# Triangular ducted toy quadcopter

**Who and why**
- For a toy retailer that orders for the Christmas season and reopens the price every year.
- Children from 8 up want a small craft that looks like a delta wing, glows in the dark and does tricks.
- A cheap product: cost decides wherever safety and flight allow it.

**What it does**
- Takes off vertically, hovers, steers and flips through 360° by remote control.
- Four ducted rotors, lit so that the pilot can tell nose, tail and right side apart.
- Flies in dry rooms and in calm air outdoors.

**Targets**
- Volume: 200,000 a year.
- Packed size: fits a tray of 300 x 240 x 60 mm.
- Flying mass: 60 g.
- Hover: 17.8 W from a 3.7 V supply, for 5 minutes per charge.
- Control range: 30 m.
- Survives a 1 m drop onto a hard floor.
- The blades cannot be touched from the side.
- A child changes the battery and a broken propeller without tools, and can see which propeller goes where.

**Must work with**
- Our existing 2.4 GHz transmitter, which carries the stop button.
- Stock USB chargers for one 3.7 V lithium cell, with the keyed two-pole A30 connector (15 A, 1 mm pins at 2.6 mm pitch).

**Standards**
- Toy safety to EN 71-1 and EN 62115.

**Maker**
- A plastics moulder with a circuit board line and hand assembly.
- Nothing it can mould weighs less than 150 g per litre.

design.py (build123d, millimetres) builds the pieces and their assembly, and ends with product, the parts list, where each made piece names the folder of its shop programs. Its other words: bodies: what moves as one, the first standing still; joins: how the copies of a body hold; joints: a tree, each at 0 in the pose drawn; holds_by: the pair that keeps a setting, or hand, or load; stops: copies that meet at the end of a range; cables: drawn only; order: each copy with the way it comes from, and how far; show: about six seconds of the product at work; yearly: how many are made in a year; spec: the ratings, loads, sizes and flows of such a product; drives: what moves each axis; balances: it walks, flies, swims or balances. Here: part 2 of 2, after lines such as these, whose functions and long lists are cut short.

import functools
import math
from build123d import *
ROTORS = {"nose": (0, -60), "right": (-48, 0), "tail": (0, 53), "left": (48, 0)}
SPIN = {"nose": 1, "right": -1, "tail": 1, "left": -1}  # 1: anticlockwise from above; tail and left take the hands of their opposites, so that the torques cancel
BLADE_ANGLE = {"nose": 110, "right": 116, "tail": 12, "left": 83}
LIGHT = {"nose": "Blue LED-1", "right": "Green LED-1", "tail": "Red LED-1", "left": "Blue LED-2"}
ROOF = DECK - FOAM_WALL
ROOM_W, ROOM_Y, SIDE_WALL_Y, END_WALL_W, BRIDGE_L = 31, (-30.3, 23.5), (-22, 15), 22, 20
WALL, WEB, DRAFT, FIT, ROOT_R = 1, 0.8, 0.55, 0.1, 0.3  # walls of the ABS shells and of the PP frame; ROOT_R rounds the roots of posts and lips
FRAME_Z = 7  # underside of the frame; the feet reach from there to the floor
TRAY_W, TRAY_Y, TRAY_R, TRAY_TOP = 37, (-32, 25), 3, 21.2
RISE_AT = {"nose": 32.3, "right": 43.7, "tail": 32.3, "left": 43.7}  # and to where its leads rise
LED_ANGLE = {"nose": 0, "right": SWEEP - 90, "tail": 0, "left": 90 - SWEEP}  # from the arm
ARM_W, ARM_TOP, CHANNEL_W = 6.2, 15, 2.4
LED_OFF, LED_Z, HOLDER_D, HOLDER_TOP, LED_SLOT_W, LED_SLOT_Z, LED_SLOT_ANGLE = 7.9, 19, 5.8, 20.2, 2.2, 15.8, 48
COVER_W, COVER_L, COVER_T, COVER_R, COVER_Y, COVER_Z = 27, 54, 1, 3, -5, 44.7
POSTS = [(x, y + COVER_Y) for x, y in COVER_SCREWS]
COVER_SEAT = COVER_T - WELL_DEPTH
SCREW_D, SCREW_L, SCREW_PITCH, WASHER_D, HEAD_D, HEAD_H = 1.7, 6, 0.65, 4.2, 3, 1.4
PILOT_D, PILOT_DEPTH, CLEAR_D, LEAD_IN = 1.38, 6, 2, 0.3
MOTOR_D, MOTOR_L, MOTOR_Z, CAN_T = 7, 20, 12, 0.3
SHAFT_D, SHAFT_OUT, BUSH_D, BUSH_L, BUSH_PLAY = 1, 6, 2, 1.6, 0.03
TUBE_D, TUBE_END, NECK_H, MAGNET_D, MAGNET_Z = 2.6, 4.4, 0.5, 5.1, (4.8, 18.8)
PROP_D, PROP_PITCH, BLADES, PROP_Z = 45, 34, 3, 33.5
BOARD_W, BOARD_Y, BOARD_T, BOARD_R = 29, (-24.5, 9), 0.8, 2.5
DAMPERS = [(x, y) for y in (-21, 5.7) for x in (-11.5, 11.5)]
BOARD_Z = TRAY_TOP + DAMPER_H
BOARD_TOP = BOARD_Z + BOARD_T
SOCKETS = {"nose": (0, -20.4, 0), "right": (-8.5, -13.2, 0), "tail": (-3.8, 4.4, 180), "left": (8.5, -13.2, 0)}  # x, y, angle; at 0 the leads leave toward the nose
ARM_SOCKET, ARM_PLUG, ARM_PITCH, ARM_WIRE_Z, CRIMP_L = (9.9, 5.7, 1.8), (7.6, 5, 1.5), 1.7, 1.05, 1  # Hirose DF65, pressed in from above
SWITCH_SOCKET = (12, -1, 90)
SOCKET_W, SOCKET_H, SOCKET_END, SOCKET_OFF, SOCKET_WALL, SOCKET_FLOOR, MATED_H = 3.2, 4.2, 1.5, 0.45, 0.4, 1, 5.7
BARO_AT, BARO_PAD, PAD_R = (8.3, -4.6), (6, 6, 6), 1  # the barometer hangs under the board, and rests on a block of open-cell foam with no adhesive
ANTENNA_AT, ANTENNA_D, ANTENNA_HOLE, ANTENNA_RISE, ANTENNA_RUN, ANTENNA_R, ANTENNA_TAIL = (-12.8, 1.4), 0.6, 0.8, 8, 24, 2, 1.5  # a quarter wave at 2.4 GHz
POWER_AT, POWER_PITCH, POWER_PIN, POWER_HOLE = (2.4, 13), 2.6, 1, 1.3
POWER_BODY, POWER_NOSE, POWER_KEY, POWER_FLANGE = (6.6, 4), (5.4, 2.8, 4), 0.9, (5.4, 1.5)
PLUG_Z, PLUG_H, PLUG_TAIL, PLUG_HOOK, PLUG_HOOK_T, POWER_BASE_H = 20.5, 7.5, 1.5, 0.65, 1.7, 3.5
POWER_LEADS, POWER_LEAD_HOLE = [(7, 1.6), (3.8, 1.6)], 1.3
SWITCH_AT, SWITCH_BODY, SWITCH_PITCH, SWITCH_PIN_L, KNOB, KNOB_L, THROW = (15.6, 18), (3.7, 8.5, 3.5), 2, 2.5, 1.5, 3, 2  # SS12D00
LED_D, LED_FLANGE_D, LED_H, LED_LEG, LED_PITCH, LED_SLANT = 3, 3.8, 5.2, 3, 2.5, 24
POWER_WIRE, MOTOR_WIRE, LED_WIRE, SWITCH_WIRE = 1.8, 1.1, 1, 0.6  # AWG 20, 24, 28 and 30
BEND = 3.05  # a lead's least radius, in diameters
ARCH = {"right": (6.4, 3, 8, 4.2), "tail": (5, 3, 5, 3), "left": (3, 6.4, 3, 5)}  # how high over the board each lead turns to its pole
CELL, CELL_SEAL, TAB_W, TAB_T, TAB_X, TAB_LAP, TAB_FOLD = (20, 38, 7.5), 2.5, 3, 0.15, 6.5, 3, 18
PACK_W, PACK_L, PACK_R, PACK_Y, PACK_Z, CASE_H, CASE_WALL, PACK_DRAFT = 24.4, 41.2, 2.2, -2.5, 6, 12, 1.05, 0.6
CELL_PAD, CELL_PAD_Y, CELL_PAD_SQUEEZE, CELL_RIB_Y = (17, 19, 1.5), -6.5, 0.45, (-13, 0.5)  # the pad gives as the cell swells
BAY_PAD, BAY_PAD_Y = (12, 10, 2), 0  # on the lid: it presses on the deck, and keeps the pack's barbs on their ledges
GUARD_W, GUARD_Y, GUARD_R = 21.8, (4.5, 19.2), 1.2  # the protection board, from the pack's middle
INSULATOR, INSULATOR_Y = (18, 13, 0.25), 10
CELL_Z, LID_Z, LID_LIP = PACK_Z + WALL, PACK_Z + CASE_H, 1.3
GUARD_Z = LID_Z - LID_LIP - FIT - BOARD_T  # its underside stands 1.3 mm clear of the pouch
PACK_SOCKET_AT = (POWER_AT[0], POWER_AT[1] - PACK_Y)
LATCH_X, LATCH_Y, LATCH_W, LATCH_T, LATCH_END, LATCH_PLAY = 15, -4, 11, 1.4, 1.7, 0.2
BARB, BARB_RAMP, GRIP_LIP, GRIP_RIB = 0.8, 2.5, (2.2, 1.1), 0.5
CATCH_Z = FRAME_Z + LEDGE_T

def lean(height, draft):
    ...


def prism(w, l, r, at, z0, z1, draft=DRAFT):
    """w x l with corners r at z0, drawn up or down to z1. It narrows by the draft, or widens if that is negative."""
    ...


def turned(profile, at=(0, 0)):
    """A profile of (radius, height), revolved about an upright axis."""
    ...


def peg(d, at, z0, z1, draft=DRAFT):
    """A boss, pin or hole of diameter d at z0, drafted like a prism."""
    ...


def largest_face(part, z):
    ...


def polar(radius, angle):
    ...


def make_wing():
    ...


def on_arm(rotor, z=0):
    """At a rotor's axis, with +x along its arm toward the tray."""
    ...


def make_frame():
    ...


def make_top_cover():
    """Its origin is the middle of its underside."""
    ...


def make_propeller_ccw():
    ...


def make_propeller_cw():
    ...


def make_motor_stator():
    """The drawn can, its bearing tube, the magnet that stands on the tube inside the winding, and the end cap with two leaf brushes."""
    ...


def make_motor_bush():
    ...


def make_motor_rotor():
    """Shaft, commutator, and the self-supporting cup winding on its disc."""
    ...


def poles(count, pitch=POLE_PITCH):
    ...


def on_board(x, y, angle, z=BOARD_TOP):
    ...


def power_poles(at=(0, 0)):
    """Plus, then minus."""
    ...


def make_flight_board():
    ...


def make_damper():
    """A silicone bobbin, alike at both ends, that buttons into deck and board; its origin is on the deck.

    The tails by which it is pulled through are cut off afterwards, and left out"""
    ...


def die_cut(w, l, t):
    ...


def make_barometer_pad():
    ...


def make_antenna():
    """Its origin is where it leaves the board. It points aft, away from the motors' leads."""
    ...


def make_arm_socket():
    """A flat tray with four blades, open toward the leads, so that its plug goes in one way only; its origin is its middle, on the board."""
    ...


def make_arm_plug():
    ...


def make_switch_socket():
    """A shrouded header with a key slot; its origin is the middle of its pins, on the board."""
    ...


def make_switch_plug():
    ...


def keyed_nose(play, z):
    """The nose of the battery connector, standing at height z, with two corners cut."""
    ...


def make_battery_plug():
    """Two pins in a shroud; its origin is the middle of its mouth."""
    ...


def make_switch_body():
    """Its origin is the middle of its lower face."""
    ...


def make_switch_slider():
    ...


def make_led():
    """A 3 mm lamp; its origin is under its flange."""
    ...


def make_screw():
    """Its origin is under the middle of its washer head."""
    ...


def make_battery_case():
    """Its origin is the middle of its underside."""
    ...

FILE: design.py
def latches():
    """Two arms hang from the lid. Each has a barb with a ramp above it, and below it a ribbed finger tab that ends in a lip to pull on."""
    catch, end, inner = CATCH_Z - LID_Z, LATCH_END - LID_Z, LATCH_X - LATCH_T
    ribs = [(LATCH_X + out, end + GRIP_LIP[1] + up + rise) for up in (2.3, 1.1) for out, rise in ((0, 0.45), (GRIP_RIB, 0.1), (GRIP_RIB, -0.1), (0, -0.45))]
    with BuildPart() as p:
        with BuildSketch(Plane.XZ) as s:
            Polygon((LATCH_X - 4.5, 0), (LATCH_X - 4.5, WALL), (LATCH_X - 3.5, LATCH_T), (LATCH_X - LEAD_IN, LATCH_T), (LATCH_X, LATCH_T - LEAD_IN),
                    (LATCH_X, catch + BARB_RAMP), (LATCH_X + BARB, catch + 0.4), (LATCH_X + BARB, catch), (LATCH_X, catch), *ribs,
                    (LATCH_X, end + GRIP_LIP[1] + 0.2), (LATCH_X + GRIP_LIP[0], end + GRIP_LIP[1]), (LATCH_X + GRIP_LIP[0], end + LEAD_IN), (LATCH_X + GRIP_LIP[0] - LEAD_IN, end),
                    (inner + lean(end, PACK_DRAFT), end), (inner, 0), align=None)
            fillet(s.vertices().sort_by_distance((inner, 0, 0))[0], LATCH_T / 2)  # it bends here
            mirror(about=Plane.YZ)
        extrude(amount=LATCH_W, both=True)
        with BuildSketch(Plane.YZ) as s:
            tip, top = LATCH_W / 2 - lean(end, PACK_DRAFT), LATCH_W / 2 - lean(LATCH_T, 3)
            Polygon((-tip, end), (tip, end), (LATCH_W / 2, 0), (top, LATCH_T), (-top, LATCH_T), (-LATCH_W / 2, 0), align=None)
            fillet(s.vertices().group_by(Axis.Y)[0], 0.6)
        extrude(amount=2 * LATCH_X, both=True, mode=Mode.INTERSECT)
    return p.part


@functools.cache
def make_battery_lid():
    """Its origin is the middle of its underside."""
    lip_w, lip_l = PACK_W - 2 * (CASE_WALL + FIT), PACK_L - 2 * (CASE_WALL + FIT)
    with BuildPart() as p:
        with BuildSketch():
            RectangleRounded(PACK_W, PACK_L, PACK_R)
        extrude(amount=WALL)
        chamfer(p.edges().group_by(Axis.Z)[-1], LEAD_IN)
        # The lip locates it for welding and keeps the protection board on its ribs; two ribs hold the cell down.
        add(prism(lip_w, lip_l, PACK_R - 1, (0, 0), 0, -LID_LIP, 1))
        add(prism(lip_w - 2 * WALL, lip_l - 2 * WALL, 0.6, (0, 0), 0, -LID_LIP, -1), mode=Mode.SUBTRACT)
        fillet(largest_face(p, 0).edges(), ROOT_R)
        add([prism(lip_w - WALL, WALL, 0, (0, y), 0, CELL_Z + CELL[2] + CELL_PAD[2] - CELL_PAD_SQUEEZE - LID_Z, 1) for y in CELL_RIB_Y])
        with Locations((0, LATCH_Y - PACK_Y)):
            add(latches())
        # The socket stands off centre, so the pack goes in one way only.
        add(prism(POWER_BODY[0] + 3 * FIT, POWER_BODY[1] + 3 * FIT, 0.4, PACK_SOCKET_AT, WALL, 0, -3), mode=Mode.SUBTRACT)
    return p.part


def make_cell():
    """A pouch with its sealed end, and two tabs folded in under the protection board; its origin is under its middle."""
    w, l, h = CELL
    under, fold = GUARD_Z - CELL_Z, TAB_FOLD
    with BuildPart() as p:
        add(prism(w, l - CELL_SEAL, 1.5, (0, -CELL_SEAL / 2), 0, h, 0))
        fillet(p.edges().group_by(Axis.Z)[0] + p.edges().group_by(Axis.Z)[-1], 1)
        add(prism(w - 2, CELL_SEAL + 1, 0, (0, (l - CELL_SEAL - 1) / 2), h / 2 - 0.3, h / 2 + 0.3, 0))
        for side in (1, -1):
            with BuildSketch(Plane.YZ.offset(side * TAB_X)):
                Polygon((fold, h / 2), (fold + TAB_T, h / 2), (fold + TAB_T, under), (fold - TAB_LAP, under), (fold - TAB_LAP, under - TAB_T), (fold, under - TAB_T), align=None)
            extrude(amount=TAB_W / 2, both=True)
    return p.part


def make_cell_pad():
    return die_cut(*CELL_PAD)


def make_bay_pad():
    return die_cut(*BAY_PAD)


def make_insulator():
    """It lies on the pouch, under the protection board's solder joints."""
    return die_cut(*INSULATOR)


def make_protection_board():
    with BuildPart() as p:
        with BuildSketch():
            with Locations((0, sum(GUARD_Y) / 2)):
                RectangleRounded(GUARD_W, GUARD_Y[1] - GUARD_Y[0], GUARD_R)
            with Locations(*power_poles(PACK_SOCKET_AT)):
                Circle(POWER_HOLE / 2, mode=Mode.SUBTRACT)
        extrude(amount=BOARD_T)
    return p.part


def make_battery_socket():
    """It stands on the protection board."""
    top, r = POWER_BASE_H + POWER_NOSE[2], POWER_PIN / 2
    with BuildPart() as p:
        add(prism(*POWER_BODY, 0.4, (0, 0), 0, POWER_BASE_H, 0))
        add(keyed_nose(0, POWER_BASE_H))
        chamfer(p.edges().group_by(Axis.Z)[-1], LEAD_IN)
        add([peg(POWER_PIN, at, 0, -BOARD_T - 0.3, 0) for at in power_poles()])
        add([turned([(0, POWER_BASE_H), (r, POWER_BASE_H), (r, top - 0.3), (r + 0.2, top), (0, top)], at) for at in power_poles()], mode=Mode.SUBTRACT)
    return p.part


# ================================================================ wiring
def lead(d, colour, corners):
    """A wire along straight runs, with its corners bent to a little over three diameters."""
    points, radius = [Vector(c) for c in corners], BEND * d
    through = [(points[0], (points[1] - points[0]).normalized())]
    for a, b, c in zip(points, points[1:], points[2:]):
        u, v = (b - a).normalized(), (c - b).normalized()
        half = math.radians(u.get_angle(v)) / 2
        middle = b + (v - u).normalized() * radius * (1 / math.cos(half) - 1)
        through += [(b - u * radius * math.tan(half), u), (middle, (u + v).normalized()), (b + v * radius * math.tan(half), v)]
    through.append((points[-1], (points[-1] - points[-2]).normalized()))
    return {"d": d, "finish": f"{colour} plastic", "through": [["airframe", [round(k, 3) for k in at], [round(k, 3) for k in way]] for at, way in through]}


def spot(place, *point):
    return (place * Location(point)).position


def into_plug(foot, rotor, k):
    """From the foot of a chimney up over the board's edge, and level into one pole of an arm's plug."""
    socket, mouth, pole = on_board(*SOCKETS[rotor]), -ARM_SOCKET[1] / 2, poles(4, ARM_PITCH)[k][0]
    end = spot(socket, pole, mouth + CRIMP_L, ARM_WIRE_Z)
    if rotor == "nose":  # its socket is close: the leads fan out as they rise
        return [(foot.X, foot.Y, TRAY_TOP + 0.5), (end.X, foot.Y, end.Z - 4.4), (end.X, foot.Y, end.Z), end]
    return [(foot.X, foot.Y, BOARD_TOP + ARCH[rotor][k]), spot(socket, pole, mouth - 1.5, ARM_WIRE_Z), end]


def led_place(rotor):
    """The legs of an LED on the arm stand aslant in the channel; beside the arm they face the holder's slot."""
    turn = math.copysign(90 - LED_SLOT_ANGLE, LED_ANGLE[rotor]) if LED_ANGLE[rotor] else LED_SLANT
    return on_arm(rotor) * Location((*polar(LED_OFF, LED_ANGLE[rotor]), LED_Z), turn)


def arm_leads(rotor):
    """Two motor leads climb onto the arm and lie on its ribs, and two LED leads over them."""
    place, rise, leads = on_arm(rotor), RISE_AT[rotor], []
    floor, low, high = FRAME_Z + WEB + 0.6, ARM_TOP + MOTOR_WIRE / 2, ARM_TOP + MOTOR_WIRE + LED_WIRE / 2
    sides = (-0.5, 0.5) if LED_ANGLE[rotor] else (0.5, -0.5)
    for k, side, colour in zip((0, 1), sides, ("red", "blue") if SPIN[rotor] < 0 else ("white", "black")):
        run = [spot(place, u, side, z) for u, z in ((0, MOTOR_Z), (0, floor), (5.4, floor), (9.5, low), (rise, low))]
        leads.append(lead(MOTOR_WIRE, colour, run + into_plug(run[-1], rotor, k)))
    for k, side, colour in zip((2, 3), sides, ("red", "black")):
        if LED_ANGLE[rotor]:
            across, slot = math.copysign(1, LED_ANGLE[rotor]), math.radians(LED_SLOT_ANGLE)
            start = (place.inverse() * led_place(rotor) * Location((2 * side * across * 0.55, 0))).position
            run = [spot(place, start.X, start.Y, high), spot(place, start.X + abs(start.Y - side) / math.tan(slot), side, high)]
        else:
            run = [spot(place, LED_OFF + side * LED_PITCH, side, high)]
        run.append(spot(place, rise - MOTOR_WIRE, side, high))
        leads.append(lead(LED_WIRE, colour, run + into_plug(run[-1], rotor, k)))
    return leads


def switch_leads():
    """They leave the middle and the aft pin, which the slider bridges when it is pushed aft."""
    pin, leads = FRAME_Z + SWITCH_BODY[2] + SWITCH_PIN_L, []
    for y, pole, top in zip((SWITCH_AT[1] + SWITCH_PITCH, SWITCH_AT[1]), poles(2), (ROOF - 1, ROOF - 2)):
        end, inside = spot(on_board(*SWITCH_SOCKET), *pole, MATED_H - 0.6), ROOM_W / 2 - 2
        run = [(SWITCH_AT[0], y, pin), (SWITCH_AT[0], y, TRAY_TOP), (inside, y, BOARD_Z), (inside, y, top), (end.X, end.Y, top), end]
        leads.append(lead(SWITCH_WIRE, "yellow", run))
    return leads


def battery_leads():
    """Two soft silicone leads arch from the plug to the board, and leave it free to float."""
    tail = PLUG_Z + PLUG_H + PLUG_TAIL
    top = tail + BEND * POWER_WIRE + FIT
    return [lead(POWER_WIRE, colour, [(*pin, tail), (*pin, top), (*hole, top), (*hole, BOARD_TOP)])
            for colour, pin, hole in zip(("red", "black"), power_poles(POWER_AT), POWER_LEADS)]


if __name__ == "__main__":
    stator, bush, rotor = make_motor_stator(), make_motor_bush(), make_motor_rotor()
    led, screw, damper, socket, plug = make_led(), make_screw(), make_damper(), make_arm_socket(), make_arm_plug()
    assembly = Compound(children=[
        Location((0, 0, 0)) * make_frame(),  # Frame-1
        Location((0, 0, 0)) * make_wing(),  # Wing-1
        Location((0, COVER_Y, COVER_Z)) * make_top_cover(),  # Top cover-1
        *[on_arm(r, MOTOR_Z) * stator for r in ROTORS],  # Motor stator
        *[on_arm(r, MOTOR_Z + z) * bush for r in ROTORS for z in (TUBE_END, MOTOR_L + NECK_H - BUSH_L)],  # Motor bush
        *[on_arm(r, MOTOR_Z) * rotor for r in ROTORS],  # Motor rotor
        *[Location((*ROTORS[r], PROP_Z), BLADE_ANGLE[r]) * make_propeller_ccw() for r in ("nose", "tail")],  # Propeller CCW
        *[Location((*ROTORS[r], PROP_Z), BLADE_ANGLE[r]) * make_propeller_cw() for r in ("right", "left")],  # Propeller CW
        *[led_place(r) * led for r in ("nose", "left")],  # Blue LED
        led_place("right") * led,  # Green LED-1
        led_place("tail") * led,  # Red LED-1
        Location((0, 0, BOARD_Z)) * make_flight_board(),  # Flight board-1
        *[Location((*at, TRAY_TOP)) * damper for at in DAMPERS],  # Damper
        Location((*BARO_AT, TRAY_TOP)) * make_barometer_pad(),  # Barometer pad-1
        Location((*ANTENNA_AT, BOARD_TOP)) * make_antenna(),  # Antenna-1
        *[on_board(*at) * socket for at in SOCKETS.values()],  # Arm socket
        *[on_board(*at) * plug for at in SOCKETS.values()],  # Arm plug
        on_board(*SWITCH_SOCKET) * make_switch_socket(),  # Switch socket-1
        on_board(*SWITCH_SOCKET) * make_switch_plug(),  # Switch plug-1
        Location((*POWER_AT, PLUG_Z)) * make_battery_plug(),  # Battery plug-1
        Location((*SWITCH_AT, FRAME_Z)) * make_switch_body(),  # Power switch-1
        Location((SWITCH_AT[0], SWITCH_AT[1] - THROW / 2, FRAME_Z)) * make_switch_slider(),  # Switch slider-1
        Location((0, BAY_PAD_Y, LID_Z + WALL)) * make_bay_pad(),  # Bay pad-1
        Location((0, PACK_Y, PACK_Z)) * make_battery_case(),  # Battery case-1
        Location((0, PACK_Y, LID_Z)) * make_battery_lid(),  # Battery lid-1
        Location((0, PACK_Y, CELL_Z)) * make_cell(),  # Cell-1
        Location((0, PACK_Y + CELL_PAD_Y, CELL_Z + CELL[2])) * make_cell_pad(),  # Cell pad-1
        Location((0, PACK_Y + INSULATOR_Y, CELL_Z + CELL[2])) * make_insulator(),  # Insulator-1
        Location((0, PACK_Y, GUARD_Z)) * make_protection_board(),  # Protection board-1
        Location((*POWER_AT, GUARD_Z + BOARD_T)) * make_battery_socket(),  # Battery socket-1
        *[Location((*at, COVER_Z + COVER_SEAT)) * screw for at in POSTS],  # Screw
    ])


def copies(name, first, last):
    return [f"{name}-{k}" for k in range(first, last + 1)]


NUMBER = {rotor: k for k, rotor in enumerate(ROTORS, 1)}
PROPELLER = {"nose": "Propeller CCW-1", "right": "Propeller CW-1", "tail": "Propeller CCW-2", "left": "Propeller CW-2"}
MOTOR = "brushed coreless motor 720, 7 x 20 mm, 3.7 V 2.1 A 4.5 W, 16000 rpm/V, 1 mm shaft, AWG 24 leads"
SWITCH = "slide switch SS12D00, 50 V 0.3 A, with two leads"
UP, DOWN = [0, 0, 1], [0, 0, -1]
BLACK = "#1b1b1e plastic"

product = {
    "name": "Delta wing ducted toy quadcopter",
    "yearly": 200000,
    "pieces": {
        "Wing": {"folder": "wing", "material": "foam", "finish": "#26262b plastic"},
        "Frame": {"folder": "frame", "material": "PP", "finish": BLACK},
        "Top cover": {"folder": "top_cover", "material": "ABS", "finish": BLACK},
        "Propeller CCW": {"folder": "propeller_ccw", "material": "PP", "finish": "#303036 plastic"},
        "Propeller CW": {"folder": "propeller_cw", "material": "PP", "finish": "#303036 plastic"},
        "Flight board": {"folder": "flight_board", "material": "FR4", "finish": "green plastic"},
        "Damper": {"folder": "damper", "material": "silicone", "finish": "light grey rubber"},
        "Barometer pad": {"folder": "barometer_pad", "material": "foam", "finish": "dark grey rubber"},
        "Antenna": {"folder": "antenna", "material": "copper", "finish": "copper"},
        "Battery case": {"folder": "battery_case", "material": "ABS", "finish": BLACK},
        "Battery lid": {"folder": "battery_lid", "material": "ABS", "finish": BLACK},
        "Cell pad": {"folder": "cell_pad", "material": "foam", "finish": "dark grey rubber"},
        "Bay pad": {"folder": "bay_pad", "material": "foam", "finish": "dark grey rubber"},
        "Insulator": {"folder": "insulator", "material": "PC", "finish": BLACK},
        "Protection board": {"folder": "protection_board", "material": "FR4", "finish": "green plastic"},
        "Motor stator": {"bought": MOTOR, "material": "steel", "finish": "blackened steel", "grams": 2.75},
        "Motor bush": {"bought": MOTOR, "material": "sintered bronze", "finish": "brass", "grams": 0.025},
        "Motor rotor": {"bought": MOTOR, "material": "steel", "finish": "copper", "grams": 0.6},
        "Blue LED": {"bought": "LED 3 mm, blue, 3 V 20 mA", "material": "epoxy", "finish": "#1e5bff plastic", "grams": 0.08},
        "Green LED": {"bought": "LED 3 mm, green, 3 V 20 mA", "material": "epoxy", "finish": "#19e632 plastic", "grams": 0.08},
        "Red LED": {"bought": "LED 3 mm, red, 2 V 20 mA", "material": "epoxy", "finish": "#ff1e1e plastic", "grams": 0.08},
        "Arm socket": {"bought": "header Hirose DF65-4P-1.7V, 4 poles, 4 A", "material": "PA6", "finish": "white plastic", "grams": 0.08},
        "Arm plug": {"bought": "crimp plug Hirose DF65-4S-1.7C, 4 poles, 4 A with AWG 24", "material": "PA6", "finish": "black plastic", "grams": 0.08},
        "Switch socket": {"bought": "header Molex PicoBlade 53047-0210, 2 poles", "material": "PA6", "finish": "white plastic", "grams": 0.06},
        "Switch plug": {"bought": "crimp plug Molex PicoBlade 51021-0200, 2 poles", "material": "PA6", "finish": "white plastic", "grams": 0.05},
        "Battery plug": {"bought": "battery connector A30, keyed, 2 poles, 15 A, male, with two AWG 20 silicone leads", "material": "PA6", "finish": "white plastic", "grams": 0.25},
        "Battery socket": {"bought": "battery connector A30, keyed, 2 poles, 15 A, female", "material": "PA6", "finish": "white plastic", "grams": 0.25},
        "Power switch": {"bought": SWITCH, "material": "steel", "finish": "zinc steel", "grams": 0.22},
        "Switch slider": {"bought": SWITCH, "material": "acetal (POM)", "finish": "black plastic", "grams": 0.03},
        "Cell": {"bought": "lithium polymer pouch cell 752038, 3.7 V 400 mAh 1.48 Wh, 30 C", "material": "aluminium", "finish": "aluminium", "grams": 10},
        "Screw": {"bought": "tapping screw for plastics PWA 1.7x6, washer head, cross recess", "material": "steel", "finish": "zinc steel", "grams": 0.15,
                  "threads": [{"male": True, "d": SCREW_D, "pitch": -SCREW_PITCH, "from": [0, 0, 0], "to": [0, 0, -SCREW_L]}]},
    },
    "bodies": {"airframe": ["Frame-1"], **{f"{r} rotor": [f"Motor rotor-{k}", PROPELLER[r]] for r, k in NUMBER.items()}, "slider": ["Switch slider-1"]},
    "joins": [
        *[[f"Motor stator-{k}", "Frame-1", how] for k in NUMBER.values() for how in ("press", "snap")],
        *[[PROPELLER[r], f"Motor rotor-{k}", "press"] for r, k in NUMBER.items()],
        *[[light, "Frame-1", "press"] for light in LIGHT.values()],
        ["Power switch-1", "Frame-1", "press"],
        ["Battery plug-1", "Frame-1", "snap"],
        *[[part, "Flight board-1", "solder"] for part in (*copies("Arm socket", 1, 4), "Switch socket-1", "Antenna-1")],
        *[[f"Arm plug-{k}", f"Arm socket-{k}", "press"] for k in NUMBER.values()],
        ["Switch plug-1", "Switch socket-1", "press"],
        *[[damper, part, "snap"] for damper in copies("Damper", 1, 4) for part in ("Flight board-1", "Frame-1")],
        ["Barometer pad-1", "Frame-1", "press"],
        # The pack's two pads and its insulator are self-adhesive on one face.
        ["Bay pad-1", "Battery lid-1", "glue"],
        ["Cell pad-1", "Cell-1", "glue"],
        ["Insulator-1", "Cell-1", "glue"],
        ["Cell-1", "Protection board-1", "solder"],
        ["Battery socket-1", "Protection board-1", "solder"],
        ["Battery lid-1", "Battery case-1", "weld"],  # ultrasonic; the 0.3 mm ridge that melts away is left off the rim
        ["Battery lid-1", "Frame-1", "snap"],
    ],
    "joints": [
        *[{"name": f"{r} rotor", "type": "hinge", "on": "airframe", "moves": f"{r} rotor", "at": [*ROTORS[r], MOTOR_Z + MOTOR_L], "axis": [0, 0, SPIN[r]]} for r in ROTORS],
        {"name": "power switch", "type": "slide", "on": "airframe", "moves": "slider", "at": [*SWITCH_AT, FRAME_Z], "axis": [0, 1, 0], "range": [0, THROW],
         "holds_by": ["Switch slider-1", "Power switch-1"]},
    ],
    "stops": [{"joint": "power switch", "at": at, "between": ["Switch slider-1", "Power switch-1"]} for at in (0, THROW)],
    # Direct drive, 0.60 mN m/A and 0.39 ohm; the winding is an estimate
    # Hover: 17 g of thrust at 20,700 rpm, 1.0 mN m, 1.8 A and 1.2 W in the winding. All four at full throttle lift 118 g from a full cell,
    # 113 g from 3.7 V, and 99 g from 3.5 V with hot windings. The peak is what the controller's limit of 4 A gives.
    "drives": [{"joint": f"{r} rotor", "by": [f"Motor stator-{k}", f"Motor rotor-{k}"], "rated": 0.0012, "peak": 0.0023, "speed": 160000, "brake": False} for r, k in NUMBER.items()],
    "balances": True,
    # Rails: VBAT, 3.7 V from the cell through the protection board, the 15 A connector and two AWG 20 leads: 4.8 A in hover, and 12 A at most,
    #        which the cell gives and to which U1 holds the sum of the motors, for 2 s in every 20 s; for the other 18 s it holds them to 6 A from the cell, not in the windings.
    #        VON, the same behind the power switch, by its two leads and J5: it feeds the regulator U5. Off, pull-downs hold every gate low.
    #        +3V0, 40 mA from U5, for the controller U1 and, on the board itself, the inertial sensor U2, the barometer U3 and the radio U4.
    # Motors (nose, right, tail, left): VBAT through the fast 3.5 A fuses F1 to F4 on pole 1 of J1 to J4, pole 2 through the 5 A MOSFETs Q1 to Q4
    #        and a shunt each; two AWG 24 leads on each arm. Full throttle takes 3 A. U1 reads each shunt, limits its motor to the plug's 4 A,
    #        and stops one that stays there for 0.3 s. Should U1 fail, a blocked rotor's 7 A opens that motor's fuse.
    # LEDs: 13 mA each from VBAT through a resistor on pole 3, pole 4 to the MOSFET Q5; two AWG 28 leads on each arm.
    # The pack's board cuts off on overcharge, deep discharge and at 14 A; by its thermistor it takes no charge over 45 C, and no load over 70 C.
    # There are no brakes or encoders. The stop button is on the transmitter: it makes U1 drop the four gates.
    # On low voltage or a lost signal U1 lands the craft. Firmware, transmitter and the stock USB charger are left out
    "cables": [*[wire for r in ROTORS for wire in arm_leads(r)], *switch_leads(), *battery_leads()],
    "order": [
        {"put": ["Frame-1"]},
        {"put": ["Barometer pad-1"], "from": UP, "travel": 30},
        *[{"put": [f"Motor stator-{k}", f"Motor rotor-{k}", *copies("Motor bush", 2 * k - 1, 2 * k)], "from": UP, "travel": 30} for k in NUMBER.values()],
        {"put": list(LIGHT.values()), "from": UP, "travel": 25},
        {"put": ["Power switch-1", "Switch slider-1"], "from": DOWN, "travel": 20},  # it comes wired; its plug goes up through the pocket first
        {"group": "flight controller", "steps": [
            {"put": ["Flight board-1"]},
            {"put": [*copies("Arm socket", 1, 4), "Switch socket-1", "Antenna-1"], "from": UP, "travel": 15},
            {"put": copies("Damper", 1, 4), "from": DOWN, "travel": 10}]},
        {"put": ["@flight controller"], "from": UP, "travel": 30},
        {"put": ["Battery plug-1"], "from": UP, "travel": 15},  # it hangs on the board by its leads
        {"put": [*copies("Arm plug", 1, 4), "Switch plug-1"], "from": UP, "travel": 20},
        {"put": ["Wing-1"], "from": UP, "travel": 40},
        {"put": ["Top cover-1"], "from": UP, "travel": 15},
        {"put": copies("Screw", 1, 4), "from": UP, "travel": 15},
        {"put": list(PROPELLER.values()), "from": UP, "travel": 20},
        {"group": "protection circuit", "steps": [
            {"put": ["Protection board-1"]},
            {"put": ["Battery socket-1"], "from": UP, "travel": 10}]},
        {"group": "cell and board", "steps": [
            {"put": ["Cell-1"]},
            {"put": ["Insulator-1"], "from": [0, -1, 0], "travel": 40},
            {"put": ["Cell pad-1"], "from": UP, "travel": 10},
            {"put": ["@protection circuit"], "from": UP, "travel": 10}]},
        {"group": "battery pack", "steps": [
            {"put": ["Battery case-1"]},
            {"put": ["@cell and board"], "from": UP, "travel": 20},
            {"put": ["Battery lid-1"], "from": UP, "travel": 25},
            {"put": ["Bay pad-1"], "from": UP, "travel": 10}]},
        {"put": ["@battery pack"], "from": DOWN, "travel": 30},
    ],
    "show": [
        {"move": {"power switch": THROW}, "seconds": 0.5},
        {"light": True, "seconds": 0.5},
        {"move": {f"{r} rotor": 720 for r in ROTORS}, "seconds": 1.5},
        {"move": {f"{r} rotor": 4320 for r in ROTORS}, "seconds": 3.5, "steady": True},
    ],
    "spec": {"grams": 60, "size": [258, 210, 46], "volts": 3.7, "watts": 17.8, "run_hours": 0.083},
}
